Subject: Firefighting robot for our stations

We run a national fire service, and our own workshops repair everything we drive. Crews at warehouse, timber-yard and tunnel fires still hold a jet far too close to the heat. We want a radio-controlled tracked robot with a water monitor and a raised sensor head. We expect to take 100 a year.

It must deliver 80 L/s at 10 bar from two 80 mm hoses. Our non-return valves and couplings need two G3 male threads, and our pumps can surge to 16 bar. We want a 70 m throw, 160 degrees of sweep, elevation from level to 80 degrees, and jet or fog by radio. A level jet at 10 bar must not tip the robot, which stands free. While it has water, it must withstand radiant heat.

It has to pass 1.1 m doors and ride in a trailer bay 2.0 m long and 1.65 m high. It may weigh 850 kg. It needs 120 mm of clearance under the body and a speed of 1.3 m/s. It must climb a dry 60% ramp, 10 m long, with empty hoses, and drag 40 m of both charged hoses over level concrete. The deck carries 100 kg of gear, spread out. Each rear towing point must take 5 kN. The cameras should look out from at least 1.7 m.

We need two hours' work per charge at 48 V, our fleet's voltage, and IP65 for batteries, drives and controls. Our fitters must be able to change a drive motor, its brake or the power electronics without dismantling the water gear.

We aim at a price of 75,000 euros. The builder is a steel fabrication and machining shop. It has about 10,000 euros for special tooling in all, and two fitters with one hoist for each machine.

**Design reasoning**

**1. Keeping a level jet from tipping the robot**

The nozzle gap is 2,020 mm², so 80 L/s leaves at 0.08 / 0.00202 = 40 m/s and pushes back with 80 × 40 = 3.2 kN. This load case sets the layout.

I put the tilt axis 770 mm above the floor. The moment is 3.2 × 0.77 = 2.5 kN m. I estimate the centre of gravity 385 mm ahead of the last road wheels, so 700 kg holds 700 × 9.81 × 0.385 = 2.6 kN m. Aimed to the side, the robot would have to tip over its outer wheels, at least 428 mm from its middle, so straight ahead is the worst. The trailer height would allow a nozzle at 1.0 m, but that needs 3.2 kN m, which even 850 kg only just balances. The low monitor wins.

Still, 2.6 against 2.5 kN m is too thin a margin, and a level jet at 16 bar tips the robot backward or sideways. Before release it needs folding feet behind and beside the tracks, set down before the nozzle goes below 25 degrees and proved at 16 bar for reach and grip; the model that follows lacks them, and the robot can't drive while they are down. A lossless jet at 16 bar makes 1.6 × 3.6 × 0.77 = 4.44 kN m, so the edges that the robot then stands on must lie at least 4.44 / 6.87 = 0.65 m from the centre of gravity: 0.27 m behind the last wheels and 0.17 m outside the tracks. Still to be worked out are the feet's hinges and locks, their joints to the hull, and the switches that tell the controller they are down.

Weight goes forward and low: three 14 kg batteries lie in the bow, behind 20 mm plate. High up, the gear housings and the nozzle's barrel and sleeve are aluminium.

**2. Springs that sink little under the jet**

Four sprung wheel stations a side carry 0.86 kN each on average at rest (6.87 kN / 8). A level jet puts about 3 kN on each last one. The dampers on the other arms reach their stops at 2.9 kN, so the last pair gets 150 N/mm springs with 18 mm of preload, or 2.7 kN at the damper. That is about 2.1 kN at the wheel, so the rear still sinks a little. These dampers are 50 mm longer to make room for the springs.

**3. A jet in line with both axes**

The simplest monitor runs from the pan elbow straight through the tilt gear to the nozzle. That sets the jet 89 + 38 + 110 + 89 = 326 mm off the pan axis, and 3.2 kN there gives 1.0 kN m. I lead the water out sideways and back through a 180 degree bend instead. The jet then crosses both axes and loads neither gear. The price is an extra bend and more pressure loss.

**4. One gear, used twice**

Pan and tilt share housing, spindle, worm and 58-tooth bronze wheel. This serves the price and the workshop's spares shelf. A 6.5 N m gearmotor gives 6.5 × 58 × 0.4 = 150 N m; the nozzle's weight needs about 51 N m by estimate. At 116 rpm the axis turns 12 degrees a second. The 4 degree lead angle locks the worm at rest, where spur gears would need a brake. Whether it creeps when the jet shakes it is to be tested.

With a lossless 3.6 kN jet 199 mm from the housing's foot, the outer spindle bearing takes 3.6 × 181 / 48 = 13.6 kN. At 16 bar that grows to 22 kN, while the water pushes along the axis with 1.6 × 7,900 = 12.6 kN. The combined static load, 0.6 × 22 + 0.5 × 12.6 = 19.5 kN, is below the radial one, so 22 kN counts against a static rating of about 40 kN.

**5. Water through the machine**

The waterway is 101.6 × 3 stainless pipe with bought weld fittings. At 16 bar its hoop stress is 1.6 × 101.6 / 6 = 27 MPa. The jet's speed uses 0.78 MPa of the 1.0 MPa available, so 0.22 MPa is left for bends and valves. That is tight: their losses must be added up before release, and the nozzle gap widened if they come to more.

A sliding sleeve with 30 mm of stroke changes jet to fog. Twenty-four 1.8 mm jets on top wet the deck up to 680 mm from their riser. The stern, 760 mm away with the nozzle ahead, and the sensor head above the jets lie outside the spray. Both need jets of their own, which aren't in the model yet.

**6. Pulling hoses and climbing**

Twelve teeth at 72 mm pitch give a 137.5 mm pitch radius. A 3,000 rpm motor through 28:1 drives the track at 1.54 m/s. Both tracks pull 2 × 245 / 0.1375 = 3.6 kN rated and 8.1 kN peak.

- Charged hoses: 450 kg × 9.81 × 0.6 = 2.65 kN, plus about 0.35 kN of rolling drag.
- Ramp, at 740 kg with 100 kg of gear on deck: 840 × 9.81 × 0.51 = 4.2 kN, plus about 0.8 kN for rolling drag and the empty hoses. This is above the rated pull, for a short climb only. Feet of 110 kg would add 110 × 9.81 × 0.51 = 0.55 kN.

The reducer is rated at 700 N m against a 555 N m peak. The output shaft has its own two 6209 bearings, so track pull stays off the reducer. The outer one takes 4.04 × 100.5 / 45 = 9.0 kN at peak pull, against about 20 kN static. The track's own tension adds to this, and may put at most 20 × 45 / 100.5 − 4.04 = 4.9 kN more on the shaft.

**7. A sealed hull that opens from below**

A welded partition separates batteries from drives. Lids alone would be simpler, but the water main crosses the rear one. I add a belly plate with 14 screws, through which motors, brakes, drives, contactor and charger come out. Batteries come out under the hood and front lid.

**8. Seeing over obstacles**

A fixed mast with lenses at 1.96 m won't fit the trailer. A Tr16 × 4 screw lifts the head 550 mm at 20 mm/s, and holds it without power.

**9. Supply and moving leads**

Three 48 V, 30 Ah batteries hold 4.3 kWh. Two hours at an average of 1.4 kW take 2.8 kWh. Twelve plugs in the hull's top free the hood, deck, monitor and mast with the lids shut. The leads to the tilt motor, the sleeve actuator and the nozzle's camera run in two hoses with free loops, 500 mm long at pan and 360 mm at tilt. Both lengths must be proved on the first machine.

**Making, at 100 a year**

- Hull, lids, cover and brackets: laser- or plasma-cut steel, folded and welded. This needs no press tools.
- Wheels, hubs, axles, flanges and nozzle: turned. One hub, axle and bearing set serves all 14 wheel stations.
- Swing arms, roller brackets and sliders: plasma-cut, then faced and bored.
- Gear housings: milled from plate, with the spindle bearing's seat bored on the lathe.
- Head shell: investment cast. Its wax mould and the worm wheel's hob are the main special tools.
- Bought: tracks, motors, reducers, dampers, bearings, valves, sensors and most electrics.

**Assembly and service**

1. Weld, drill and paint the hull. Fit batteries and controls, lower in the motors with their reducers, and push the output shafts in from outside.
2. Fit the lids, then water main, mast stand and deck.
3. Build wheel stations on the bench and slide them between the side plates. Draw the idlers back, push the tracks on, and fit the outer wheels.
4. Build up the pan gear on its stand. Build the tilt gear on the bench, because the cross pipe blocks its worm in place.
5. Add nozzle, loom, mast and hood. Fit the power units from below, with the robot on stands.

**Check against the brief**

- Flow and 70 m throw: to be tested.
- Radiant heat: open until stern and head have their spray, and then to be tested.
- Level jet at 10 bar: missed without the feet. 2.5 against 2.6 kN m on paper is too thin, and it is to be tested on a tether. A lossless jet of 3.6 kN would need 2.8 kN m and tip a 700 kg robot. Piece weights point to 740 kg, which with water aboard would raise the tipping force to about 3.75 kN. Grip must also reach 3.2 / 6.87 = 0.47.
- 16 bar surge: pipe stress is low; the assembly is to be pressure-tested. A level jet at 16 bar would tip the robot. The controller therefore parks the nozzle at 25 degrees and lowers it only as pressure and attitude allow. At 25 degrees, with the tilt axis 693 mm ahead of the last wheels, 16 bar still tips with 1.6 × 3.6 × (0.77 × 0.906 − 0.693 × 0.423) = 2.3 kN m against 2.6. Feet folded behind those wheels cut that margin, so this angle must be proved with them up. A surge that comes with the nozzle already level is not covered without the feet, and an order to hold the pump to 10 bar can't replace them. Even on the feet the robot slides unless grip reaches 1.6 × 3.6 / 6.87 = 0.84, which wet concrete may not give. This stays open: the feet need soles that grip so well, or the water main a valve that limits the surge. Nobody may stand on the side away from the jet.
- Sweep and elevation: met, 180 degrees and 0 to 90. Jet or fog by radio: provided, with an 800 N actuator whose force under full flow is to be tested.
- G3 threads: met.
- Width and length: met without the feet, 0.96 m and 1.74 m, or about 1.77 m with the nozzle level and its sleeve forward. Folded, the feet must still pass the 1.1 m doors and fit the 2.0 m trailer bay.
- Height in the trailer: met, 1.48 m at the antennas.
- Mass: met as drawn, 700 to 740 kg by estimate. That leaves 110 kg for the feet, and the robot must be weighed with them.
- Clearance: met, 140 mm under the belly plate with the springs extended, and a few millimetres less at rest.
- Speed: met, 1.54 m/s.
- Ramp and hose drag: enough pull; grip and motor heating to be tested. So as not to tip back on the ramp, the robot needs its centre of gravity below 0.385 / 0.6 = 0.64 m, a height still to be worked out.
- Deck load: to be tested, spread out. The deck is not for standing on.
- Towing: 5,000 N / 468 mm² = 11 MPa in the eye; weld and stern to be proof-pulled.
- Camera height: met, 1.96 m for the two in the head. The nozzle's own camera sits at about 0.7 m.
- Two hours at 48 V: met on capacity up to an average of 4.3 / 2 = 2.1 kW. The 1.4 kW is assumed, so the draw must be measured at work.
- IP65: to be tested, and for the hull only. Cover, column and head are open below. The gear motors of monitor and mast and the sleeve actuator lie outside the hull, so they are bought to IP65.
- Motor, brake and electronics access: met. A reducer still needs the rear lid off, and so the water gear.
- Price, special tooling and fitters' hours: not costed. Shared gears and wheel stations, flat-cut steel and bought fittings serve it, but suppliers' prices and a timed first build must settle all three before release.

Two limits lie outside the brief. I expect steps of only 110 to 150 mm to be climbable, still to be tested. The robot is not certified for explosive gas.

design.py (build123d, millimetres) builds the pieces and their assembly, and ends with product, the parts list, where each made piece names the folder of its shop programs. Its other words: bodies: what moves as one, the first standing still; joins: how the copies of a body hold; joints: a tree, each at 0 in the pose drawn; loops: pins that close a linkage; couples: gears, screws, belts and cables; rolls: how it runs on the floor; springs: their two ends; cables: drawn only; order: each copy with the way it comes from, and how far; show: about six seconds of the product at work; along: threaded on before the wire is fixed; bends: pressed aside as the other moves; carries: the load of its use; yearly: how many are made in a year; spec: the ratings, loads, sizes and flows of such a product; drives: what moves each axis; tools: tool points with their payload. Part 1 of 5:

FILE: design.py
"""Tracked firefighting and reconnaissance robot with an 80 L/s water monitor and a lifting sensor head. It faces -y; +x is its left."""
import math
from functools import cache

from build123d import *


SIDES = (-1, 1)  # right, left
PITCH = {3: 0.5, 4: 0.7, 5: 0.8, 6: 1, 8: 1.25, 10: 1.5, 12: 1.75, 16: 2}  # metric coarse
CLEAR = {3: 3.4, 4: 4.5, 5: 5.5, 6: 6.6, 8: 9, 10: 11, 12: 13.5, 16: 17.5}
PRESS, HUB_PRESS = 0.04, 0.08  # interference of bushes and wheel hubs
RING_PRESS, RING_PLAY, END_FLOAT = 0.01, 0.015, 0.2  # a ball bearing's turning inner ring is tight (k5), its standing outer ring slides (H7), and each pair has end float
RUBBER_T, RUBBER_GAP = 2.5, 2  # flat seals, free and squeezed by a fifth
EDGE_BREAK = 0.25  # on the cut edges that a hand meets, milled or brushed; small pieces are tumbled
BEARINGS = {"6201": (12, 32, 10), "7004": (20, 42, 12), "6205": (25, 52, 15), "6209": (45, 85, 19), "61920": (100, 140, 20)}

# Hull
HULL_HALF, HULL_FRONT, HULL_REAR, HULL_FLOOR, HULL_TOP = 280, -590, 680, 150, 392
WALL_T, TUB_T, TUB_BEND, BOW_T, BOW_BEND, FRAME_T, LID_T = 12, 8, 10, 20, 25, 12, 10
GLACIS_Z, GLACIS_RUN, STERN_CUT = 260, 50, 60
INNER_HALF, FRAME_Z, FLOOR_TOP = HULL_HALF - WALL_T, HULL_TOP - FRAME_T, HULL_FLOOR + TUB_T
HULL_LINE = [(HULL_FRONT, FRAME_Z), (HULL_FRONT, GLACIS_Z), (HULL_FRONT + GLACIS_RUN, HULL_FLOOR), (HULL_REAR - STERN_CUT, HULL_FLOOR), (HULL_REAR, HULL_FLOOR + STERN_CUT), (HULL_REAR, FRAME_Z)]
FLOOR_FRONT = HULL_FRONT + GLACIS_RUN + TUB_T * (GLACIS_Z - HULL_FLOOR) / GLACIS_RUN  # where the floor meets the bow's edge
LID_Z, LID_LAP = HULL_TOP + RUBBER_GAP, 30
LID_TOP = LID_Z + LID_T
FRONT_OPENING = [(165, -545), (215, -185), (-215, -185), (-165, -545)]
REAR_OPENING = [(240, 20), (240, 640), (-240, 640), (-240, 20)]
FRONT_LID_SCREWS = [(s * x, y) for s in SIDES for x, y in ((65, -561), (177, -557), (199, -420), (217, -290), (224, -174), (75, -169))]
REAR_LID_SCREWS = [(s * x, y) for s in SIDES for x, y in ((90, 4), (252, 8), (256, 170), (256, 330), (256, 490), (252, 652), (90, 656))]
PARTITION_Y = -14  # front face of the wall between battery and drives
BELLY_OPENING, BELLY_Z = [(236, 50), (236, 430), (-236, 430), (-236, 50)], HULL_FLOOR - RUBBER_GAP - TUB_T  # the way in to the drive compartment
BELLY_SCREWS = [*((s * x, y) for s in SIDES for x, y in ((125, 34), (248, 38), (252, 172), (252, 308), (248, 442), (125, 446))), (0, 34), (0, 446)]
BATTERY_RAIL, BATTERY_RAILS = (510, 25, 12), (-508, -274)
RAIL_TOP = FLOOR_TOP + BATTERY_RAIL[2]
DECK_SOCKETS, SOCKET_THREAD, PLUG_TOP = [(s * x, y) for s in SIDES for x in (195, 235) for y in (-125, -85, -45)], 25, 62
POWER_GLANDS, SIGNAL_GLANDS = [(-100, 300), (-40, 300)], [(-90, 355), (-50, 355), (100, 300)]  # M25 and M16 in the partition
ISOLATOR, CHARGE_SOCKET, STERN_FITTING_D = (0, 300), (0, 243), 30  # in the rear wall, between the reducers
STERN_GROOVE = (34, 40.8, 1.9)  # inner and outer diameter and depth, in their flanges, for a cord of 2.5
TOW_EYE_X, TOW_EYE_Z, TOW_EYE_T = 215, 284, 12

# Running gear; places are (y, z)
TRACK_X, TRACK_W, TRACK_PITCH, TRACK_LINKS = 390, 180, 72, 45
BAND_T, TREAD_H, CORD_DEPTH, GUIDE_H, GUIDE_X = 22, 13, 9, 18, 27
ROAD_D, ROLLER_D, IDLER_D = 144, 110, 200
WHEEL_IN, WHEEL_OUT, WHEEL_SEAT = 38, 78, 59  # from the track's centre: the wheel's faces and the seat of its screw
AXLE_Z = BAND_T + TREAD_H + ROAD_D / 2
ROAD_WHEELS = [(y, AXLE_Z) for y in (-452, -105, 165, 435)]
ROLLERS, IDLER, DRIVE = [(-25, 438), (270, 438)], (-566, 305), (595, 300)
STATIONS = [*ROAD_WHEELS, *ROLLERS, IDLER]
SPROCKET_TEETH, SPROCKET_T, SPROCKET_PCD, SPROCKET_BORE, TOOTH_H = 12, 20, 110, 70.1, 20
SPROCKET_ROOT = SPROCKET_TEETH * TRACK_PITCH / (2 * math.pi) - CORD_DEPTH
TRACK_RUN = [(*DRIVE, SPROCKET_ROOT), *((*p, ROLLER_D / 2) for p in ROLLERS[::-1]), (*IDLER, IDLER_D / 2), (*ROAD_WHEELS[0], ROAD_D / 2), (*ROAD_WHEELS[-1], ROAD_D / 2)]
HUB_D, HUB_HALF, HUB_FLANGE_D, EYE_R, AXLE_HALF = 66, 31, 74, 45, 50
ARM_T, ARM_WHEEL, ARM_DAMPER, ARM_ANCHOR, ARM_SWING = 20, (110, -100), (98, -37), (52, 121), 20  # from the pivot: the wheel and the damper's two eyes
REAR_ANCHOR = (38, 169)  # the last damper is 50 longer, on the same line
ARM_BOSS_R, ARM_NIPPLE, FRONT_ARM_RISE = 24, 200, 8
ARM_TURNS = [Rot(0, 180, FRONT_ARM_RISE), Rot(), Rot(), Rot()]  # the first arm leads, so its pivot stays clear of the rising track; the others trail
ARMS = [Pos(*wheel) * turn * Pos(*ARM_WHEEL).inverse() for wheel, turn in zip(ROAD_WHEELS, ARM_TURNS)]
PIVOTS, DAMPER_FEET = ([tuple((arm * Pos(*p)).position)[:2] for arm in ARMS] for p in ((0, 0), ARM_DAMPER))
DAMPER_TOPS = [tuple((arm * Pos(*p)).position)[:2] for arm, p in zip(ARMS, (ARM_ANCHOR, ARM_ANCHOR, ARM_ANCHOR, REAR_ANCHOR))]
DAMPER_L, DAMPER_STROKE, SPRING_SEATS = math.dist(ARM_ANCHOR, ARM_DAMPER), 32, (34, 126)
REAR_DAMPER_L, REAR_SPRING_SEATS = math.dist(REAR_ANCHOR, ARM_DAMPER), (SPRING_SEATS[0], 174)
SPRING, REAR_SPRING = (56, 8.5), (68, 11.5)  # outside and wire; the last wheels carry the jet's moment
SEAT_T, BUFFER_H, PISTON_T, PISTON_ROD_L = 4, 12, 7, 52
PIVOT_D, DAMPER_PIN_D, PIN_PLAY, PLATE_PLAY, BUSH_D = 20, 12, 0.2, 0.2, 26
PLATE_GAP, INNER_PLATE_T, OUTER_PLATE_T, PLATE_TOP, PLATE_UNDER = 25, 12, 10, 372, 315
INNER_PLATE_X, PLATE_FACE_X = TRACK_X - PLATE_GAP / 2 - INNER_PLATE_T, TRACK_X + PLATE_GAP / 2 + OUTER_PLATE_T
CARRIER_T = PLATE_GAP - 0.2  # idler sliders and roller brackets are faced to slide between the side plates, which their screws then draw together
THICK_WASHERS = {8: (8.4, 21, 4), 16: (17, 40, 6)}  # DIN 7349
CAPPED, PLAIN = [(-225, 300), (45, 300)], [(-316, 322), (315, 300)]
STAND_OFFS, STAND_OFF_SPIGOT = CAPPED + PLAIN, 40
SPACER_SPIGOT, SPACER_PILOT, STAND_OFF_THREAD = 24, 6, 38  # the spigot's diameter, how far it enters the stand-off, and the thread's depth there
WHEEL_RECESS, CAP_RECESS, CAP_H, DISH_Z, IDLER_CAP_Z = 44, 27, 50, WHEEL_OUT - 8, WHEEL_OUT + 10
BRACKET_SCREWS = [(-25, -90), (25, -90)]  # from the roller's axle
SLIDER_ANGLE, SLIDER_SCREWS, SLIDER_L, JACK_NUT_AT, JACK_NUT_D, JACK_L = 15, (112, 186), 222, 275, 30, 90
SLIDER_TRAVEL = (-36, 16)  # back to fit the track, forward to take up wear

# Track drive; z runs outward from the hull's side
DRIVE_SPIGOT, DRIVE_PCD, DRIVE_FLANGE_D, DRIVE_FLANGE_T, DRIVE_SHAFT_D = 100, 124, 153, 14, 40
DRIVE_BEARINGS, DRIVE_SEAL_Z, SPROCKET_HUB_Z, SPROCKET_HUB_END, DRIVE_KEYS = (0, 45), 67, 79, 140, (-45, 109)
DRIVE_SHOULDER, DRIVE_RELIEF = DRIVE_BEARINGS[1] + BEARINGS["6209"][2] + END_FLOAT, (78, 1)  # the shoulder meets the outer ring only
FACE_GROOVE = (143, 4, 2.3)  # mean diameter, width and depth, for a cord of 3 that runs outside the screws
SPROCKET_Z = TRACK_X - HULL_HALF - SPROCKET_T / 2
MOTOR_Z, MOTOR_FACE, MOTOR_PCD, MOTOR_L, DRIVE_RATIO = -175, 110, 145, 200, 28

# Cover
SKIN_T, SKIN_BEND, DECK_Z, DECK_HALF, DECK_KNUCKLE, SKIRT_Z, DECK_FRONT = 2, 2, 532, 240, 460, 377, -250
SKIRT_X, RIB_T = HULL_HALF + 0.3 + SKIN_T, 3
SKIRT_SCREWS, SKIRT_SCREW_Z = (-215, 90, 410, 620), HULL_TOP - FRAME_T / 2
HOOD_SLOPE, HOOD_HALF, HOOD_FOLD = 9, (238, 187), 74  # half widths of the flat top, behind and in front
NOSE_T, PANEL_T = 3, 8
NOSE_LINE = [(196, 309), (222, 338), (222, 408), (211, 412), (192, 479)]
PANEL_LINE = [(130, 364), (155, 388), (155, 477)]
NOSE_SCREWS, SENSOR_Z, LAMP_X, SONAR_X, PYROMETER_X = [(s * 190, 350) for s in SIDES], 443, 116, -38, 40
LAMP_THREAD, SONAR_THREAD = 40, 30
HATCH, HATCH_AT = (250, 140), -235  # on the hood, measured down its slope
HATCH_SCREWS = [(s * 112, HATCH_AT + t * 57) for s in SIDES for t in SIDES]
HOOD_BAR, HOOD_BAR_X, HOOD_BAR_Y, HOOD_BAR_HOLE = (100, 25, 6), 155, -13.8, 35  # under the hood's rear edge; a battery lifts out between the two
HOOD_SCREWS = [s * HOOD_BAR_X + t * HOOD_BAR_HOLE for s in SIDES for t in SIDES]
DECK_BEAMS, BEAM_H = (120, 430, 660), 18
STOP_BUTTON, AERIALS = (-205, 625), [(s * 212, 520) for s in SIDES]
GROMMET, GROMMET_HOLE = (-195, 70), 35
LOOM_GLAND, LOOM_GLAND_H, LOOM_GLAND_NECK, PG29 = (205, -108), 39, 10, (37, 1.588)  # DIN 40430 thread; hole and lock nut pass the deck plugs
TAIL_T, TAIL_SCREWS, TAIL_GLAND = 6, [(s * 200, 355) for s in SIDES], (235, 490)

# Waterway: stainless pipe 101.6 x 3 with short-radius butt-weld fittings
PIPE_D, PIPE_WALL, ELBOW_R, TEE_ARM = 101.6, 3, 89, 95
PIPE_BORE = PIPE_D - 2 * PIPE_WALL
MAIN_Z, TEE_Y, PAN_Y, TILT_Z, ELEVATION = 458, 742, -80, 770, 23
TILT_Y, MAIN_L = PAN_Y - 2 * ELBOW_R, TEE_Y - TEE_ARM - PAN_Y - ELBOW_R
INLET_RISE = 15  # the inlets drain into the tee, and clear the floor at the foot of a 70% ramp
SPOOL_L, BRANCH_HOLE = 56, 24
G3, G3_4 = (87.9, 2.309), (26.4, 1.814)  # ISO 228 threads of the DN80 inlets and the spray branch
VALVE_L, FLAP_PIN = 122, (0, 45, 107)
BASE_D, BASE_T, BASE_PCD, COUNTERSINK, STAND_FLANGE_T = 250, 22, 224, 18.5, 18
GASKET_SEAT = 140
BASE_ANGLES = range(75, 286, 30)  # from the worm, as all angles of the swivel; none lies under the gear
STAND_TOP = MAIN_Z + ELBOW_R
LEG_T, LEG_X, LEG_W, LEG_SCREWS = 8, 92, 100, [(148, t * 30) for t in SIDES]

# Swivel with worm gear, the same for pan and tilt: z along the water from the housing's foot, the worm on +x, its motor on +y
CASE_D, CASE_H, CHAMBER_D, CASE_PCD, CASE_FLOOR_D, CAP_T = 186, 68, 154, 169, 119, 14
FOOT_ANGLES, CAP_ANGLES, STOP_ANGLES = range(15, 360, 30), (45, 270, 315), (135, 180, 225)
TILT_ANGLES = [a for a in FOOT_ANGLES if a != 285]  # the return bend leaves no room for that screw
PAN_RANGE, TILT_RANGE = (-90, 90), (-ELEVATION, 90 - ELEVATION)
STOP_T, STOP_LUG_HALF, OVERRUN = 8, 16, 2  # the hard stops lie 2 degrees outside the ranges
STOP_FROM = PAN_RANGE[1] + STOP_LUG_HALF + OVERRUN
TILT_LUGS = [s * PAN_RANGE[1] + end for s, end in zip(SIDES, TILT_RANGE[::-1])]
BOSS_X, BOSS_HALF, PAD_R, PAD_W, PAD_HOLE_Y, PAD_HOLE_Z, TILT_MOTOR_RISE = 134, 84, 97, 74, 25, 34, 18
PAD_ANGLE, SENSOR_ANGLE = 180 + TILT_MOTOR_RISE, 121
MODULE, WHEEL_TEETH, WORM_D, WORM_Z, WHEEL_FACE, WHEEL_PLAY, BACKLASH = 2.5, 58, 36, 42, 16, 0.06, 0.25
LEAD_ANGLE = math.degrees(math.asin(MODULE / WORM_D))
WORM_LEAD = math.pi * MODULE / math.cos(math.radians(LEAD_ANGLE))
WHEEL_D = WHEEL_TEETH * WORM_LEAD / math.pi
WORM_X = (WHEEL_D + WORM_D) / 2
GEAR_NIPPLE = (CASE_D / 2 + 11, 0, CASE_H)  # over the worm, with room for the gun's coupler beside the cap
WHEEL_TIP, WHEEL_RIM, HOB_R = WHEEL_D / 2 + MODULE, WHEEL_D / 2 + 1.3 * MODULE, 47 / 2  # radii of throat and rim, and of the hob, which is a little larger than the worm
THROAT_HALF = math.sqrt(HOB_R ** 2 - (HOB_R + WHEEL_TIP - WHEEL_RIM) ** 2)
TARGET_D, TARGET_L, TARGET_HOLE, TARGET_PROUD = 10, 26, 9.98, 1  # the home switch's steel pin, backed by the spindle
WORM_HALF, WORM_BEVEL, WORM_SHOULDER, WORM_END, WORM_BORE, WORM_KEY, WORM_KEY_Z = 26, 6, 66, 82, 12, (12, 4, 4), 74.5
SWIVEL_BEARINGS, SPINDLE_NOSE, SPINDLE_NECK, SPINDLE_END, RAIN_SEAL_Z, WHEEL_KEY = (8, 56), -18, 84, 110, 79.8, (25, 8, 7)
SEAL_BORE, WATER_SEALS, WEEP_D, WEEP_END = BEARINGS["61920"][0] + 0.3, (-13.5, -2), 8, 51.5  # the weep hole's full diameter ends at this radius
WEEP_Z, WEEP_ANGLE = sum(WATER_SEALS) / 2, 210  # midway between two screws, on the tilt gear's underside
LEAK_GROOVE = [(SEAL_BORE, WEEP_Z + 3), (SEAL_BORE + 2, WEEP_Z + 1), (SEAL_BORE + 2, WEEP_Z - 1), (SEAL_BORE, WEEP_Z - 3)]  # between the two seals, its flanks ramps for the O-ring
MOTOR_HOLES = [(s * 36, t * 19) for s in SIDES for t in SIDES]
TILT_FLANGE_T, TILT_NECK = 23, 15  # the neck keeps the butt weld 19 from the seal bore
PAN_Z, TILT_X = TILT_Z - ELBOW_R - SPINDLE_END, -ELBOW_R - SPINDLE_END
RETURN_X = TILT_X - TILT_FLANGE_T - TILT_NECK
SHIM_T, SHELF_HOLE = 3, 11  # the shim is picked from 0 to 6 to fill the gap that the welded pipework leaves
SHELF_T, SHELF_TOP, SHELF_FRONT, SHELF_LIP = 6, TILT_Z - PAD_R - SHIM_T, -335, 34
SHELF_SCREWS = [(TILT_X + PAD_HOLE_Z, TILT_Y + s * PAD_HOLE_Y) for s in SIDES]
SPINDLE_THROAT, SPINDLE_THIN = 78, SHELF_TOP - SHELF_T - PAN_Z  # between these the bore opens to the pipe's, so shelf and elbow are welded to a thin wall
SPRAY_X, SPRAY_Z = -200, TILT_Z + PIPE_D / 2
SPRAY_NECK, SPRAY_CAP_D, SPRAY_BRIM, SPRAY_TOP = 50, 86, 240, 266
SPRAY_JETS, SPRAY_JET_D, SPRAY_JET_Z = range(0, 360, 15), 1.8, 255  # 1.9 L/s at 1 MPa
SPRAY_CONES, SPRAY_SLOT = ((40, 250), (55, 245), (70, SPRAY_BRIM)), 6  # in the cap: degrees below level, and the height at which each cone ends

# Nozzle: z along the jet from the tilt axis, x to the robot's left, y up
STUB_COLLAR, STUB_END, NOZZLE_THREAD, BARREL_D, BARREL_END = 160, 200, (116, 2), 104, 412
STUB_BORE, SPIDER_Z, SPIDER_T, SPIDER_HOLE = 104.5, 174, 12, 10.2
STEM_Z, STEM_D, STEM_END = SPIDER_Z + SPIDER_T, 20, 435
BARREL_Z, SPIGOT_SEAL, BARREL_SEALS, BARREL_THROAT = STUB_END + 2, STEM_Z + 6, (300, 325), 305  # the flange stands clear of the stub, so the nut clamps the spider
SLEEVE_Z, SLEEVE_SHOULDER, SLEEVE_END, SLEEVE_D, BUMPER_D, SLEEVE_STROKE = 245, 380, 440, 124, 170, 30
SLEEVE_BORE, BARREL_GROOVE, GUIDE_RINGS, GUIDE_STRIP = BARREL_D + 0.6, 99, (282, 402), (10, 1.5)
GUIDE_GROOVE = SLEEVE_BORE - 0.1 - 2 * GUIDE_STRIP[1]
FOG_TEETH, FOG_RING_Z, FOG_RING_T, FOG_PCD, BAFFLE_D, BAFFLE_END = 36, 432, 4, 150, 92, 460
NOZZLE_GAP = 7.4  # between the barrel's lip and the baffle's 45 degree cone: 2020 mm2, so 80 L/s leave at 40 m/s from about 1 MPa
BAFFLE_RIM = round(BARREL_END + NOZZLE_GAP * math.sqrt(2), 1)
ACTUATOR_ANGLE, ACTUATOR_R, LUG_T, LUG_PCD, YOKE_T = -30, 116, 6, 146, 5
CAMERA_BOX, CAMERA_BOX_L, CAMERA_BOX_T, CAMERA_AT = 120, 110, 6, (0, -445, 716)  # the middle of the tube's rear end
CAMERA_PIVOT, CAMERA_ARM, CAMERA_ARM_ANGLE, CAMERA_WASHER, CAMERA_GLAND = (-468, 745), 50, 217, (6.4, 12, 1.6), (0, -20)

# The monitor's loom. A clip is given by the diameter that it holds, its M5 hole in the piece, and the direction from there to the lead
PAN_HOSE_D, TILT_HOSE_D, DRIVE_LEAD_D, CAMERA_LEAD_D = 18, 14, 7, 6
P_CLIPS = {6: (11.5, 4, 275), 7: (12, 4.4, 278), 8: (12.5, 4.7, 281), 14: (15.5, 6.5, 292), 18: (17.5, 7.5, 297)}  # from lead to screw, the rubber's straight run, and its arc
SHELF_CLIPS = [(PAN_HOSE_D, (37, -83), 120), (PAN_HOSE_D, (-15, -113), 120), (DRIVE_LEAD_D, (-104, -114), 60)]
CASE_CLIPS = [(DRIVE_LEAD_D, (119, s * 50), 0) for s in SIDES]
STOP_CLIPS = [(TILT_HOSE_D, (-81.5, 32.5), TILT_MOTOR_RISE)]
YOKE_CLIPS, YOKE_EAR_R = [(TILT_HOSE_D, (-45, 60), 143), (TILT_HOSE_D, (63, 40), 30), (CAMERA_LEAD_D, (64, -23), -20)], 10

# Mast
MAST, MAST_STROKE, HEAD_Z, COLLAR_Z, COLLAR_H = (90, 245), 550, 1890, 1280, 40
MAST_D, MAST_WALL, ROD_D, ROD_WALL, GUIDE_D, GUIDE_Y = 70, 5, 25, 4, 40, 62
ROD_FLANGE_H = HEAD_Z - MAST_STROKE - COLLAR_Z - COLLAR_H  # lands on the collar
ROD_BUSH, GUIDE_BUSH, WIPER = (ROD_D, 28, 11.5, 35), (GUIDE_D, 44, 26, 53), (35, 7)  # bore, seat, length, flange; seat, height
GUIDE_PLAY = 0.5  # the guide is stock tube, and only keeps the head from turning
MAST_BASE_T, FOOT_FLANGE_T, FOOT_H, LIFT_BEARING_Z, FOOT_PCD, LIFT_MOTOR_PCD, MOTOR_WELL = 10, 10, 70, 30, 104, 78, 90
TUBE_SCREWS, COLLAR_SCREWS, COLLAR_R, NUT_PCD = [(a, z) for z in (20, 58) for a in (90, 180, 270)], (0, 180, 270), 43, 40
FOOT_Z = DECK_Z + MAST_BASE_T
TUBE_Z, TUBE_TOP, NUT_Z, GUIDE_Z, SCREW_TOP = FOOT_Z + FOOT_FLANGE_T, COLLAR_Z + 18, 1180, 1150, 1240
ROD_Z = TUBE_TOP - 24
MAST_SCREWS = [(x, y) for x in (-20, 125) for y in (-68, 105)]  # from the mast
STAND_T, STAND_X, STAND_Y, STAND_FOOT = 8, (-34, 145), (-94, 132), 48
STAND_SCREWS = [(x, y) for x in (-15, 125) for y in (STAND_Y[0] - 32, STAND_Y[1] + 32)]
COLUMN, COLUMN_AT, COLUMN_TOP, COLUMN_WALL = (80, 120), (100, 26), 1295, 3
STAY_T, STAY_H, STAY_Y, STAY_DROP, STAY_SCREWS, STAY_TOP_SCREW = 3, 30, (-10, 46), 18, (0, 36), (26, 36)  # from the mast, and down from its collar
COLUMN_FACE, LID_LIP = COLUMN_AT[0] - COLUMN[0] / 2, 30
CLIP_AT, CLIP_D, DRAIN_Z = (-21, 643), 8, 10  # y and z in the column, of the cable in its clip
CLIP_REACH = P_CLIPS[CLIP_D][0]
CHAIN, CHAIN_X, CHAIN_END, BLOCK_H, CHAIN_LID_T, CHAIN_SCREWS = (44, 24), 95, 1140, 40, 3, (-21, 21)
CHAIN_R = (COLUMN_AT[1] + COLUMN[1] / 2 - COLUMN_WALL - CHAIN[1] / 2) / 2  # the return run lies on the column's rear wall
CHAIN_ANCHOR_X, CHAIN_ANCHOR_Z = 23, 1220
HEAD_LINE = [(55, -113), (118, -32), (118, 32), (55, 113)]
HEAD_H, HEAD_WALL, HEAD_FLOOR_T, HEAD_EAVE, HEAD_LENS_Z, HEAD_LENS_THREAD = 104, 4, 6, (50, 26), 64, 50
HEAD_SCREWS = [(s * 78, t * 70) for s in SIDES for t in SIDES]
GAS_AT = (-62, 0)

# Grease nipple M6, DIN 71412 A
GREASE_NIPPLE_D = 6  # thread, major diameter
GREASE_NIPPLE_DEEP = 5.5  # length of the thread
GREASE_NIPPLE_AF = 7  # hexagon, across flats
GREASE_NIPPLE_BODY = 3  # height of the hexagon
GREASE_NIPPLE_ANGLE = 0  # the head's lean from the thread's axis
GREASE_NIPPLE_Z = 3  # height at which the head's axis leaves the thread's
GREASE_NIPPLE_OUT = 0  # along the head's axis to its foot
GREASE_NIPPLE_HEAD = 6.5  # diameter of the head's bead, which the coupler grips

# Electrics
BATTERY, BATTERY_PITCH, BATTERY_LUG_T, BATTERY_HOLE_X, BATTERY_BOSS = (172, 266, 164), 174, 6, 20, (34, 90)
BATTERY_BOSSES = [(s * BATTERY_BOSS[0], t * BATTERY_BOSS[1]) for s in SIDES for t in SIDES]
BATTERY_SCREWS = [s * x for s in SIDES for x in (BATTERY_HOLE_X, BATTERY_PITCH - BATTERY_HOLE_X)]
CONTROL_SCREWS = [(s * (BATTERY_PITCH - BATTERY_BOSS[0]), t * BATTERY_BOSS[1]) for s in SIDES for t in SIDES]
BATTERY_Y = sum(BATTERY_RAILS) / 2
TRAY_T, CONTROL_TRAY_Z, POWER_TRAY, POWER_TRAY_T, POWER_TRAY_Y = 5, RAIL_TOP + BATTERY[2] + 6, (470, 380), 6, 215
TRAY_SCREWS = [(s * x, y) for s in SIDES for x, y in ((210, 45), (160, 390))]  # the power tray hangs under the rear lid, over the belly plate
BOARD, BOARD_T, BOARD_AT, BOARD_POST = (180, 110), 1.6, (-38, -55), 8
PLUG_PITCH, PLUG_Y, PLUG_ROWS = 31, 43, (("lamps", "nose", "stop", "drives", "radio"), ("pan", "tilt", "lift", "sleeve", "supply"))
BOARD_PLUGS = {name: ((k - 2) * PLUG_PITCH, s * PLUG_Y) for s, row in zip(SIDES, PLUG_ROWS) for k, name in enumerate(row)}
BOARD_HOLES = [(x, t * (BOARD[1] / 2 - 5)) for x in (5 - BOARD[0] / 2, -1.5 * PLUG_PITCH, 0.5 * PLUG_PITCH, BOARD[0] / 2 - 5) for t in SIDES]
UNITS = {"Traction drive": (60, 180, 120), "Contactor": (60, 60, 72), "Main fuse": (36, 80, 40), "Charge fuse": (20, 42, 18), "Branch breakers": (36, 80, 40), "Charging unit": (100, 80, 50), "Fan": (92, 40, 96),
         "Converter 24 V": (76, 100, 36), "Converter 12 V": (64, 86, 28), "Radio and video unit": (160, 80, 32), "Attitude sensor": (36, 56, 24), "Gas detector": (56, 60, 48)}
POWER_UNITS = [("Traction drive", -203, 275), ("Traction drive", 203, 275), ("Contactor", -135, 108), ("Branch breakers", -70, 118), ("Fan", 30, 108), ("Charging unit", 165, 108)]
CONTROL_UNITS = [("Converter 24 V", 94, -64), ("Converter 12 V", 94, 62), ("Radio and video unit", -38, 70), ("Main fuse", -95, 160, 90), ("Charge fuse", -2, 160, 90), ("Attitude sensor", 95, 160, 90)]
EAR, EAR_T = 7, 3  # a unit's screws stand this far beyond its case


# Helpers

def at(origin, z=(0, 0, 1), x=None):
    """A place from its origin and the ways that its z and x point."""
    return Location(Plane(origin, x_dir=x or ((0, 1, 0) if abs(z[0]) > 0.9 else (1, 0, 0)), z_dir=z))


def polar(r, angle, centre=(0, 0)):
    return centre[0] + r * math.cos(math.radians(angle)), centre[1] + r * math.sin(math.radians(angle))


def seats(size):
    """The diameters of shaft and housing for a bearing, and its width."""
    d, outside, width = BEARINGS[size]
    return d + RING_PRESS, outside + RING_PLAY, width


def circle(pcd, angles):
    return [polar(pcd / 2, a) for a in angles]


def sector(inner, outer, start, end):
    """A part of a ring, between two angles."""
    return Face.revolve(Edge.make_line(polar(inner, start), polar(outer, start)), end - start, Axis.Z)


def mirrored(half):
    """A closed outline from its right half."""
    return [*half, *((-x, y) for x, y in half[::-1])]


def cornered(points, closed=True):
    """An outline through (x, y) or (x, y, r): r rounds that corner, -r chamfers it."""
    ends = []
    for before, (x, y, *size), after in zip(points[-1:] + points[:-1], points, points[1:] + points[:1]):
        p = Vector(x, y)
        if not size:
            ends.append((p, None, p))
            continue
        a, b = (Vector(*before[:2]) - p).normalized(), (Vector(*after[:2]) - p).normalized()
        half = math.radians(a.get_angle(b)) / 2
        back = size[0] / math.tan(half) if size[0] > 0 else -size[0]
        middle = p + (a + b).normalized() * size[0] * (1 / math.sin(half) - 1) if size[0] > 0 else None
        ends.append((p + a * back, middle, p + b * back))
    edges = []
    for k, (start, middle, end) in enumerate(ends):
        if start is not end:
            edges.append(Edge.make_line(start, end) if middle is None else Edge.make_three_point_arc(start, middle, end))
        if closed or k < len(ends) - 1:
            edges.append(Edge.make_line(end, ends[(k + 1) % len(ends)][0]))
    return Wire(edges)


def outline(points, radius=0):
    """A flat face; radius rounds the corners that have none of their own."""
    face = Face(cornered([p if len(p) > 2 or not radius else (*p, radius) for p in points]))
    return face if face.normal_at().Z > 0 else -face


def turned(*points):
    """The half section of a round piece through (diameter, z), with corners as in cornered()."""
    return Plane.XZ * outline([(d / 2, *rest) for d, *rest in points])


def tangents(circles):
    """The outward direction, in degrees, of each straight run of a band laid anticlockwise round (x, y, r)."""
    return [math.degrees(math.atan2(y1 - y0, x1 - x0) - math.acos((r0 - r1) / math.hypot(x1 - x0, y1 - y0))) for (x0, y0, r0), (x1, y1, r1) in zip(circles, circles[1:] + circles[:1])]


def wrapped(circles, grow=0):
    """That band as a closed wire, grow outside the circles."""
    ways, edges = tangents(circles), []
    for k, (x, y, r) in enumerate(circles):
        start, sweep, after = ways[k - 1], (ways[k] - ways[k - 1]) % 360, circles[(k + 1) % len(circles)]
        edges.append(Edge.make_three_point_arc(*(polar(r + grow, start + sweep * t, (x, y)) for t in (0, 0.5, 1))))
        edges.append(Edge.make_line(polar(r + grow, ways[k], (x, y)), polar(after[2] + grow, ways[k], after)))
    return Wire(edges)


def bent(points, t, r):
    """The section of a sheet t thick that lies to the left of the line through points, with inner bend radii r."""
    ways = [(Vector(b) - Vector(a)).normalized() for a, b in zip(points, points[1:])]
    near, far = [], []
    for p, a, b in zip(points, ways[:1] + ways, ways + ways[-1:]):
        shift, turn = Vector(-a.Y - b.Y, a.X + b.X) * t / (1 + a.dot(b)), a.cross(b).Z
        radii = [(), ()] if abs(turn) < 1e-9 else [(r + t,), (r,)] if turn > 0 else [(r,), (r + t,)]
        near.append((*p, *radii[0]))
        far.append((p[0] + shift.X, p[1] + shift.Y, *radii[1]))
    return outline(near + far[::-1])


def holes(d, points):
    """Round holes in the open sketch."""
    with Locations(*points):
        Circle(d / 2, mode=Mode.SUBTRACT)


def clip_holes(clips):
    return [hole for _, hole, _ in clips]


def sink(tool, *places):
    """Takes a tool's shape out of the open part at each place."""
    with Locations(*places):
        add(tool, mode=Mode.SUBTRACT)


@cache
def tapped(d, depth):
    """A blind tapped hole from z = 0 down; it is drilled three pitches deeper."""
    core, floor = round(d - PITCH[d] + 0.01, 1), depth + 3 * PITCH[d]
    return Solid.revolve(turned((0, 0), (d, 0), (d, -depth), (core, -depth), (core, -floor), (0, -floor - 0.3 * core)), 360, Axis.Z)


@cache
def plain(d, depth, above=0):
    """A plain hole from z = 0 down."""
    return Solid.make_cylinder(d / 2, depth + above, Plane.XY.offset(-depth))


@cache
def keyseat(length, width, depth):
    """A round-ended pocket along x, from z = 0 down."""
    return Solid.extrude(Face(wrapped([(s * (length - width) / 2, 0, width / 2) for s in SIDES])), (0, 0, -depth))


def brushed(sheet, t, seam=None):
    """A folded sheet t thick, with the edges round its outline broken on both sides, except along a seam in the plane given; a cut face is known by its edge across the sheet."""
    with BuildPart() as piece:
        add(sheet)
        skin = [face for face in piece.faces() if all(abs(edge.length - t) > 0.1 * t for edge in face.outer_wire().edges().filter_by(GeomType.LINE))]
        edges = [edge for face in skin for edge in face.outer_wire().edges() if not seam or abs(seam.to_local_coords(edge.center()).Z) > t]
        chamfer([edge for edge in edges if edges.count(edge) == 1], EDGE_BREAK)
    return piece.part


LOW = (Align.CENTER, Align.CENTER, Align.MIN)


# Frames of the sub-assemblies

def across(x, y, z, way=1):
    """A plate or hub across the robot: its x is the robot's y, and its z points along the robot's x (way = -1: against it)."""
    return at((x, y, z), (way, 0, 0), (0, 1, 0))


def outward(s, x, place):
    """On side s, x from the middle, with z pointing out."""
    return across(s * x, *place, s)


def radial(r, angle, z):
    """On a round piece's skin, with z pointing out."""
    return Rot(0, 0, angle) * across(r, 0, z)


def damper_frame(s, k):
    (y0, z0), (y1, z1) = DAMPER_TOPS[k], DAMPER_FEET[k]
    return at((s * TRACK_X, y0, z0), (0, y1 - y0, z1 - z0), (s, 0, 0))


def drive_frame(s):
    return outward(s, HULL_HALF, DRIVE)


def motor_frame(s):
    """On the reducer's input face, z pointing along the motor."""
    return at((s * (HULL_HALF + MOTOR_Z), DRIVE[0] - MOTOR_FACE, DRIVE[1]), (0, -1, 0))


def facing(x, y, z):
    """On a face that looks forward: x stays, y is up."""
    return at((x, y, z), (0, -1, 0))


HOOD = Pos(0, DECK_FRONT - RIB_T, DECK_Z) * Rot(HOOD_SLOPE, 0, 0)
PAN = at((0, PAN_Y, PAN_Z), (0, 0, 1), (0, 1, 0))
TILT = across(TILT_X, TILT_Y, TILT_Z) * Rot(0, 0, 90 - TILT_MOTOR_RISE)
SWIVELS = (PAN, TILT)
WORM = at((WORM_X, 0, WORM_Z), (0, 1, 0))
JET = (0, -math.cos(math.radians(ELEVATION)), math.sin(math.radians(ELEVATION)))
NOZZLE = at((0, TILT_Y, TILT_Z), JET)
CAMERA = facing(*CAMERA_AT)
CAMERA_SCREWS = [CAMERA_PIVOT, polar(CAMERA_ARM, CAMERA_ARM_ANGLE, CAMERA_PIVOT)]
LOOM_CLIPS = [(d, face * at((*hole, 0), (0, 0, side), (*polar(-1, angle), 0)) * Pos(-P_CLIPS[d][0], 0))
              for face, side, clips in ((Pos(0, PAN_Y, SHELF_TOP), 1, SHELF_CLIPS), (TILT * Pos(0, 0, CASE_H), 1, CASE_CLIPS), (TILT * Pos(0, 0, CASE_H + CAP_T + STOP_T), 1, STOP_CLIPS),
                                        (NOZZLE * Pos(0, 0, STUB_COLLAR - YOKE_T), -1, YOKE_CLIPS)) for d, hole, angle in clips]
SPOOLS = [at((s * TEE_ARM, TEE_Y, MAIN_Z), (s, 0, 0), (0, 0, s)) for s in SIDES]
DRAIN, GAUGE = (spool * across(PIPE_D / 2, 0, SPOOL_L / 2) for spool in SPOOLS)
INLET_WAY = (0, *polar(1, INLET_RISE))
INLET_ELBOWS = [at((s * (TEE_ARM + SPOOL_L), TEE_Y, MAIN_Z), (s, 0, 0), INLET_WAY) for s in SIDES]
INLETS = [at((elbow * Pos(ELBOW_R, 0, ELBOW_R)).position, INLET_WAY, (-1, 0, 0)) for elbow in INLET_ELBOWS]
SPRAY = Pos(SPRAY_X, PAN_Y, SPRAY_Z)
HEAD = Pos(*MAST, HEAD_Z)
SPROCKET_TURN = tangents(TRACK_RUN)[-1]
CLAMP_SCREWS = [*((y + dy, z + dz) for y, z in ROLLERS for dy, dz in BRACKET_SCREWS), *(polar(r, SLIDER_ANGLE, IDLER) for r in SLIDER_SCREWS)]
JACK_NUT = polar(JACK_NUT_AT, SLIDER_ANGLE, IDLER)
SIX, FOUR = range(0, 360, 60), range(45, 360, 90)



def tub_sheet():
    with BuildPart() as tub:
        extrude(Plane.YZ * bent([(FLOOR_FRONT, HULL_FLOOR), *HULL_LINE[3:]], TUB_T, TUB_BEND), INNER_HALF, both=True)
        sink(plain(8, TUB_T), *(at((x, HULL_REAR, z), (0, 1, 0)) for x, z in TAIL_SCREWS))
        sink(plain(STERN_FITTING_D + 0.5, TUB_T), *(at((x, HULL_REAR, z), (0, 1, 0)) for x, z in (ISOLATOR, CHARGE_SOCKET)))
        extrude(Pos(0, 0, HULL_FLOOR) * outline(BELLY_OPENING, 12), TUB_T, mode=Mode.SUBTRACT)
        sink(plain(8, TUB_T), *((*p, FLOOR_TOP) for p in BELLY_SCREWS))
    return tub.part


def make_hull_tub():
    return brushed(tub_sheet(), TUB_T)


def bow_sheet():
    with BuildPart() as bow:  # the wall that meets rubble and doors, with the batteries close behind it
        extrude(Plane.YZ * bent(HULL_LINE[:3], BOW_T, BOW_BEND), INNER_HALF, both=True)
    return bow.part


def make_hull_bow():
    with BuildPart() as bow:
        add(brushed(bow_sheet(), BOW_T))
        sink(tapped(8, 11), *(facing(x, HULL_FRONT, z) for x, z in NOSE_SCREWS))
    return bow.part


def make_hull_wall():
    with BuildPart() as wall:
        with BuildSketch():
            add(outline([HULL_LINE[0], (*HULL_LINE[1], BOW_BEND + BOW_T), HULL_LINE[2], *((*p, TUB_BEND + TUB_T) for p in HULL_LINE[3:-1]), HULL_LINE[-1]]))
            holes(STAND_OFF_SPIGOT, STAND_OFFS)
            holes(DRIVE_SPIGOT, [DRIVE])
            holes(CLEAR[10], [polar(DRIVE_PCD / 2, a, DRIVE) for a in SIX])
        extrude(amount=WALL_T)
    return wall.part


def make_top_frame():
    with BuildPart() as frame:
        with BuildSketch():
            add(outline(mirrored([(HULL_HALF, HULL_FRONT), (HULL_HALF, HULL_REAR)])))
            for opening in (FRONT_OPENING, REAR_OPENING):
                add(outline(opening, 12), mode=Mode.SUBTRACT)
            holes(10, [*FRONT_LID_SCREWS, *REAR_LID_SCREWS, *((s * x, PAN_Y + y) for s in SIDES for x, y in LEG_SCREWS)])
            holes(SOCKET_THREAD, DECK_SOCKETS)
        extrude(amount=FRAME_T)
        chamfer(frame.faces().sort_by(Axis.Z)[-1].outer_wire().edges(), EDGE_BREAK)
        sink(tapped(6, 11), *(outward(s, HULL_HALF, (y, SKIRT_SCREW_Z - FRAME_Z)) for s in SIDES for y in SKIRT_SCREWS))
    return frame.part


def make_partition():
    with BuildPart() as wall:
        with BuildSketch():
            add(outline(mirrored([(INNER_HALF, FLOOR_TOP), (INNER_HALF, FRAME_Z)])))
            holes(25, POWER_GLANDS)
            holes(16, SIGNAL_GLANDS)
        extrude(amount=TUB_T)
    return wall.part


def tapped_bar(size, d, places):
    with BuildPart() as bar:
        with BuildSketch():
            Rectangle(*size[:2])
            holes(d, [(x, 0) for x in places])
        extrude(amount=size[2])
    return bar.part


def make_battery_rail():
    return tapped_bar(BATTERY_RAIL, 8, BATTERY_SCREWS)


def make_tow_eye():
    with BuildPart() as eye:
        with BuildSketch():
            add(outline([(0, -45), (95, -30, 28), (95, 30, 28), (0, 45)]))
            holes(32, [(60, 0)])
        extrude(amount=TOW_EYE_T)
    return eye.part


def make_stand_off():
    length = INNER_PLATE_X - HULL_HALF
    with BuildPart() as post:
        revolve(turned((0, -WALL_T), (STAND_OFF_SPIGOT - 0.4, -WALL_T, -1), (STAND_OFF_SPIGOT - 0.4, 0), (50, 0), (50, length, -1), (0, length)), Axis.Z)
        sink(tapped(16, STAND_OFF_THREAD), (0, 0, length))
        sink(plain(SPACER_SPIGOT + 1, SPACER_PILOT + 1), (0, 0, length))
    return post.part


def lid_sketch(opening, screws, hole=CLEAR[10]):
    with BuildSketch() as lid:
        add(outline(opening))
        offset(amount=LID_LAP)
        holes(hole, screws)
    return lid.sketch


def make_front_lid():
    with BuildPart() as lid:
        extrude(lid_sketch(FRONT_OPENING, FRONT_LID_SCREWS), LID_T)
    return lid.part


def make_rear_lid():
    with BuildPart() as lid:
        extrude(lid_sketch(REAR_OPENING, REAR_LID_SCREWS), LID_T)
        sink(plain(8, LID_T), *((MAST[0] + x, MAST[1] + y, LID_T) for x, y in STAND_SCREWS), *((*p, LID_T) for p in TRAY_SCREWS))
    return lid.part


def make_belly_plate():
    with BuildPart() as plate:  # drives, contactor, breakers, charger, fan, motors and brakes come out here, with the top left whole; its screws lie flush
        extrude(lid_sketch(BELLY_OPENING, BELLY_SCREWS, CLEAR[8]), TUB_T)
        sink(Solid.make_cone(COUNTERSINK / 2, 0, COUNTERSINK / 2), *BELLY_SCREWS)
    return plate.part


def lid_gasket(opening, screws):
    with BuildPart() as gasket:  # a steel washer in each hole limits the squeeze
        extrude(lid_sketch(opening, screws, 20.5), RUBBER_T)
        extrude(outline(opening, 12), RUBBER_T, mode=Mode.SUBTRACT)
    return gasket.part


def make_front_gasket():
    return lid_gasket(FRONT_OPENING, FRONT_LID_SCREWS)


def make_rear_gasket():
    return lid_gasket(REAR_OPENING, REAR_LID_SCREWS)


def make_belly_gasket():
    return lid_gasket(BELLY_OPENING, BELLY_SCREWS)


def ears(name, x=0, y=0, turn=0):
    """Where a cased unit's two screws stand."""
    return [polar(UNITS[name][1] / 2 + EAR, turn + s * 90, (x, y)) for s in SIDES]


def make_power_tray():
    with BuildPart() as tray:
        with BuildSketch():
            with Locations((0, POWER_TRAY_Y)):
                RectangleRounded(*POWER_TRAY, 10)
            with Locations((0, 275)):
                RectangleRounded(300, 160, 20, mode=Mode.SUBTRACT)  # air passes over the motors
            holes(CLEAR[8], TRAY_SCREWS)
            holes(5, [p for unit in POWER_UNITS for p in ears(*unit)])
        extrude(amount=POWER_TRAY_T)
    return tray.part


def make_control_tray():
    with BuildPart() as tray:
        with BuildSketch():
            add(outline(mirrored([(152, -132), (152, 182)]), 8))
            holes(CLEAR[6], CONTROL_SCREWS)
            holes(5, [p for unit in CONTROL_UNITS for p in ears(*unit)])
            holes(3, [(BOARD_AT[0] + x, BOARD_AT[1] + y) for x, y in BOARD_HOLES])
        extrude(amount=TRAY_T)
    return tray.part


def make_control_board():
    with BuildPart() as board:
        with BuildSketch():
            Rectangle(*BOARD)
            holes(3.2, BOARD_HOLES)
        extrude(amount=BOARD_T)
    return board.part


# Running gear

def side_plate_sketch():
    """A beam with a lobe for each swing arm, cut back round the dampers and the idler's hub; it stays 22 clear of the track's guide lugs."""
    (lead_y, lead_z), *trailing = PIVOTS
    front = [(-255, PLATE_TOP), (-280, 406), (-315, 406), (-482, 358), (-482, 304), (-410, 315), (-343, 283), (lead_y - 26, lead_z - 28, 24), (lead_y + 26, lead_z - 28, 24), (-284, 286), (-262, 286)]
    lobes = [p for y, z in trailing for p in ((y - 56, PLATE_UNDER), (y - 26, z - 28, 24), (y + 26, z - 28, 24), (y + 26, PLATE_UNDER))]
    rear = [(trailing[-1][0] + 26, 283), (332, 348), (388, 364), (388, 396), (330, 396), (300, PLATE_TOP)]  # an ear for the last damper
    with BuildSketch() as plate:
        add(outline([*front, *lobes[1:-1], *rear], 10))
        holes(SPACER_SPIGOT, STAND_OFFS)
        holes(JACK_NUT_D + 0.3, [JACK_NUT])
    return plate.sketch

def make_inner_plate():
    with BuildPart() as plate:
        with BuildSketch():
            add(side_plate_sketch())
            holes(16, PIVOTS)
            holes(12, CLAMP_SCREWS)
            holes(10, DAMPER_TOPS)
        extrude(amount=INNER_PLATE_T)
    return plate.part


def make_outer_plate():
    with BuildPart() as plate:
        with BuildSketch():
            add(side_plate_sketch())
            holes(PIVOT_D + PLATE_PLAY, PIVOTS)
            holes(CLEAR[12], CLAMP_SCREWS)
            holes(DAMPER_PIN_D + PLATE_PLAY, DAMPER_TOPS)
        extrude(amount=OUTER_PLATE_T)
    return plate.part


def make_plate_spacer():
    tight, easy, low, high = SPACER_SPIGOT + PRESS, SPACER_SPIGOT - 0.08, -INNER_PLATE_T - SPACER_PILOT, PLATE_GAP + OUTER_PLATE_T - 1
    with BuildPart() as spacer:  # a hollow dowel: pressed through the inner plate, it hangs that on its stand-off and lines the outer plate up with it
        revolve(turned((CLEAR[16], low), (tight, low, -1), (tight, 0), (36, 0, -0.5), (36, PLATE_GAP, -0.5), (easy, PLATE_GAP), (easy, high, -1), (CLEAR[16], high)), Axis.Z)
    return spacer.part


def make_stand_off_cap():
    with BuildPart() as cap:
        revolve(turned((CLEAR[16], 0), (98, 0, -1), (98, CAP_H, 5), (CAP_RECESS, CAP_H, -1), (CAP_RECESS, 10), (CLEAR[16], 10)), Axis.Z)
    return cap.part


def make_swing_arm():
    with BuildPart() as arm:
        with BuildSketch() as flat:
            add(Face(wrapped([(0, 0, ARM_BOSS_R), (*ARM_WHEEL, 37)])))
            add(Face(wrapped([(*ARM_WHEEL, EYE_R), (*ARM_DAMPER, 17)])))
            fillet(flat.vertices().sort_by_distance(Vector(ARM_WHEEL) * 0.6)[:1], 6)
            holes(BUSH_D, [(0, 0)])
            holes(HUB_D, [ARM_WHEEL])
            holes(DAMPER_PIN_D + 0.1, [ARM_DAMPER])
        extrude(amount=ARM_T / 2, both=True)
        sink(plain(6, ARM_BOSS_R - BUSH_D / 2 + 1), radial(ARM_BOSS_R, ARM_NIPPLE, 0))  # grease enters between the bushes
    return arm.part


def make_pivot_bush():
    flange, bore = (PLATE_GAP - ARM_T) / 2 - 0.15, PIVOT_D + PIN_PLAY
    with BuildPart() as bush:  # in a skid turn the flanges bear on the side plates before the bore's play closes
        revolve(turned((bore, -9.5), (BUSH_D + PRESS, -9.5, -0.5), (BUSH_D + PRESS, 0), (2 * ARM_BOSS_R, 0), (2 * ARM_BOSS_R, flange), (bore, flange, -0.5)), Axis.Z)
    return bush.part


def hub_seat():
    """The bore for a hub in a slider or bracket, recessed so that the hub lies as in a swing arm."""
    sink(plain(HUB_D, CARRIER_T), (0, 0, CARRIER_T / 2))
    sink(plain(HUB_FLANGE_D + 1, (CARRIER_T - ARM_T) / 2), (0, 0, CARRIER_T / 2))


def make_roller_bracket():
    with BuildPart() as bracket:
        with BuildSketch():
            add(Face(wrapped([(0, 0, EYE_R), *((x, y, 20) for x, y in BRACKET_SCREWS)])))
            holes(CLEAR[12], BRACKET_SCREWS)
        extrude(amount=CARRIER_T / 2, both=True)
        hub_seat()
    return bracket.part


def make_idler_slider():
    with BuildPart() as slider:
        with BuildSketch():
            Circle(EYE_R)
            Rectangle(SLIDER_L, 40, align=(Align.MIN, Align.CENTER))
            with Locations(*((x + sum(SLIDER_TRAVEL) / 2, 0) for x in SLIDER_SCREWS)):
                SlotCenterToCenter(SLIDER_TRAVEL[1] - SLIDER_TRAVEL[0], CLEAR[12], mode=Mode.SUBTRACT)
        extrude(amount=CARRIER_T / 2, both=True)
        hub_seat()
    return slider.part


def make_jack_nut():
    half = PLATE_GAP / 2 + OUTER_PLATE_T
    with BuildPart() as nut:  # a cross dowel in both side plates
        revolve(turned((0, -half), (JACK_NUT_D, -half, -1), (JACK_NUT_D, half, -1), (0, half)), Axis.Z)
        Cylinder(8, JACK_NUT_D + 2, rotation=(0, 90, 0), mode=Mode.SUBTRACT)
    return nut.part


def make_wheel_hub():
    _, seat, width = seats("6205")
    fit, step, shoulder = HUB_D + HUB_PRESS, ARM_T / 2, HUB_HALF - width - END_FLOAT / 2
    with BuildPart() as hub:
        revolve(turned((seat, -HUB_HALF, -0.5), (HUB_D - 1, -HUB_HALF, -0.5), (HUB_D - 1, -step - 3), (fit, -step - 1), (fit, step), (HUB_FLANGE_D, step), (HUB_FLANGE_D, step + 4, -0.5), (HUB_D - 1, step + 4),
                       (HUB_D - 1, HUB_HALF, -0.5), (seat, HUB_HALF, -0.5), (seat, shoulder), (46, shoulder), (46, -shoulder), (seat, -shoulder)), Axis.Z)
    return hub.part


def make_wheel_axle():
    d, _, width = seats("6205")
    collar = HUB_HALF - width
    with BuildPart() as axle:
        revolve(turned((0, -AXLE_HALF), (d, -AXLE_HALF, -1), (d, -collar), (31, -collar), (31, collar), (d, collar), (d, AXLE_HALF, -1), (0, AXLE_HALF)), Axis.Z)
        sink(tapped(12, 25), (0, 0, AXLE_HALF), at((0, 0, -AXLE_HALF), (0, 0, -1)))
    return axle.part


def dished_wheel(d):
    """One of the two wheels on an axle; its boss clamps the bearing's inner ring."""
    bore, dish = BEARINGS["6205"][0] + 0.05, d - 36
    with BuildPart() as wheel:
        revolve(turned((bore, HUB_HALF, -0.5), (33, HUB_HALF), (33, WHEEL_IN), (d, WHEEL_IN, -3), (d, WHEEL_OUT, 7), (dish, WHEEL_OUT), (dish - 14, DISH_Z), (WHEEL_RECESS, DISH_Z), (WHEEL_RECESS, WHEEL_SEAT),
                       (CLEAR[12], WHEEL_SEAT), (CLEAR[12], AXLE_HALF + 1), (bore, AXLE_HALF + 1)), Axis.Z)
    return wheel.part


def make_road_wheel():
    return dished_wheel(ROAD_D)


def make_top_roller():
    return dished_wheel(ROLLER_D)


def make_idler_wheel():
    return dished_wheel(IDLER_D)


def make_idler_cap():
    spigot, seat = WHEEL_RECESS - 0.4, DISH_Z + 0.5
    with BuildPart() as cap:
        revolve(turned((CLEAR[12], WHEEL_SEAT), (spigot, WHEEL_SEAT, -1), (spigot, seat), (85, seat), (85, IDLER_CAP_Z, 4), (CAP_RECESS, IDLER_CAP_Z, -1), (CAP_RECESS, WHEEL_SEAT + 15), (CLEAR[12], WHEEL_SEAT + 15)), Axis.Z)
    return cap.part


# Track drive

def drive_housing_blank():
    seat, end, (relief, deep) = seats("6209")[1], SPROCKET_HUB_Z - 3, DRIVE_RELIEF
    return turned((seat, 0.5 - WALL_T, -1), (DRIVE_SPIGOT - 0.4, 0.5 - WALL_T, -1), (DRIVE_SPIGOT - 0.4, 0), (DRIVE_FLANGE_D, 0), (DRIVE_FLANGE_D, DRIVE_FLANGE_T, -1), (104, DRIVE_FLANGE_T, 1.5), (104, end, -4),
                  (62, end, -0.5), (62, DRIVE_SEAL_Z), (56, DRIVE_SEAL_Z), (56, DRIVE_SHOULDER + deep), (relief, DRIVE_SHOULDER + deep), (relief, DRIVE_SHOULDER), (seat, DRIVE_SHOULDER))


def make_drive_housing():
    mean, wide, deep = FACE_GROOVE
    with BuildPart() as housing:
        revolve(drive_housing_blank(), Axis.Z)
        sink(plain(CLEAR[10], DRIVE_FLANGE_T), *((*p, DRIVE_FLANGE_T) for p in circle(DRIVE_PCD, SIX)))
        revolve(turned((mean - wide, 0), (mean + wide, 0), (mean + wide, deep), (mean - wide, deep)), Axis.Z, mode=Mode.SUBTRACT)
    return housing.part


def make_drive_shaft():
    seat, _, width = seats("6209")
    d, end = DRIVE_SHAFT_D - 0.05, SPROCKET_HUB_END - 1
    with BuildPart() as shaft:
        revolve(turned((0, -75), (d, -75, -1), (d, -2), (seat, -2, -1), (seat, width), (53, width), (53, DRIVE_BEARINGS[1]), (seat, DRIVE_BEARINGS[1]), (seat, SPROCKET_HUB_Z, -1), (d, SPROCKET_HUB_Z), (d, end, -1), (0, end)), Axis.Z)
        sink(keyseat(50, 12, 5), *(at((DRIVE_SHAFT_D / 2, 0, z), (1, 0, 0), (0, 0, 1)) for z in DRIVE_KEYS))  # DIN 6885
        sink(tapped(12, 24), (0, 0, end))
    return shaft.part


def make_sprocket_hub():
    flange = SPROCKET_Z - 14
    with BuildPart() as hub:
        revolve(turned((DRIVE_SHAFT_D, SPROCKET_HUB_Z, -0.5), (70, SPROCKET_HUB_Z, -1), (70, flange), (136, flange, -1), (136, SPROCKET_Z, -1), (70, SPROCKET_Z), (70, SPROCKET_HUB_END, -1), (DRIVE_SHAFT_D, SPROCKET_HUB_END, -0.5)), Axis.Z)
        with Locations((0, 0, SPROCKET_HUB_Z)):
            Box(DRIVE_SHAFT_D / 2 + 3.3, 12, SPROCKET_HUB_END - SPROCKET_HUB_Z, align=(Align.MIN, Align.CENTER, Align.MIN), mode=Mode.SUBTRACT)  # DIN 6885
        sink(plain(10, SPROCKET_Z - flange), *((*p, SPROCKET_Z) for p in circle(SPROCKET_PCD, SIX)))
    return hub.part


def make_sprocket():
    with BuildPart() as sprocket:
        with BuildSketch():
            Circle(SPROCKET_ROOT)
            with PolarLocations(SPROCKET_ROOT, SPROCKET_TEETH):
                add(outline([(-4, -18), (TOOTH_H, -7, 5), (TOOTH_H, 7, 5), (-4, 18)]))
            holes(SPROCKET_BORE, [(0, 0)])
            holes(CLEAR[10], circle(SPROCKET_PCD, SIX))
            holes(34, circle(180, range(30, 360, 60)))
        extrude(amount=SPROCKET_T)
    return sprocket.part


def make_end_plate():
    with BuildPart() as plate:
        revolve(turned((CLEAR[12], 0), (68, 0), (68, 10, -2), (CLEAR[12], 10)), Axis.Z)
    return plate.part


# Cover

DECK_LINE = [(SKIRT_X, SKIRT_Z), (SKIRT_X, DECK_KNUCKLE), (DECK_HALF, DECK_Z)]


def deck_sheet():
    with BuildPart() as deck:
        extrude(Plane.XZ.offset(-DECK_FRONT) * bent(mirrored(DECK_LINE), SKIN_T, SKIN_BEND), HULL_REAR - 0.5 - DECK_FRONT, dir=(0, 1, 0))
        with BuildSketch(Plane.XY.offset(DECK_Z)):
            for d, places in ((BASE_D + 4, [(0, PAN_Y)]), (MOTOR_WELL, [MAST]), (GROMMET_HOLE + 0.2, [GROMMET, (MAST[0] + COLUMN_AT[0], MAST[1] + COLUMN_AT[1])]), (22.3, [STOP_BUTTON]), (16.5, AERIALS),
                              (PG29[0] + 0.4, [LOOM_GLAND]), (CLEAR[8], [(MAST[0] + x, MAST[1] + y) for x, y in MAST_SCREWS])):
                with Locations(*places):
                    Circle(d / 2)
        extrude(amount=-SKIN_T, mode=Mode.SUBTRACT)
        sink(plain(7, SKIN_T), *(outward(s, SKIRT_X, (y, SKIRT_SCREW_Z)) for s in SIDES for y in SKIRT_SCREWS))
    return deck.part


def make_deck():
    return brushed(deck_sheet(), SKIN_T)


def make_cover_rib():
    """Closes the step between the narrow hood and the deck."""
    foot = HULL_TOP + 0.5
    with BuildPart() as rib:
        with BuildSketch():
            add(outline(mirrored([(SKIRT_X, foot), *DECK_LINE[1:]]), 1))
            add(outline(mirrored([(252, foot - 10), (240, 450), (215, DECK_Z - 30)]), 3), mode=Mode.SUBTRACT)
        extrude(amount=RIB_T)
        chamfer(rib.edges().group_by(Axis.Z)[-1], EDGE_BREAK)
    return rib.part


def make_deck_beam():
    under = DECK_Z - SKIN_T
    with BuildPart() as beam:
        extrude(outline(mirrored([(DECK_HALF + 9, under - BEAM_H), (DECK_HALF - 3, under)]), 1), RIB_T)
    return beam.part


def make_hood_bar():
    return tapped_bar(HOOD_BAR, 6, [s * HOOD_BAR_HOLE for s in SIDES])  # welded to the rib; the hood comes off without the deck
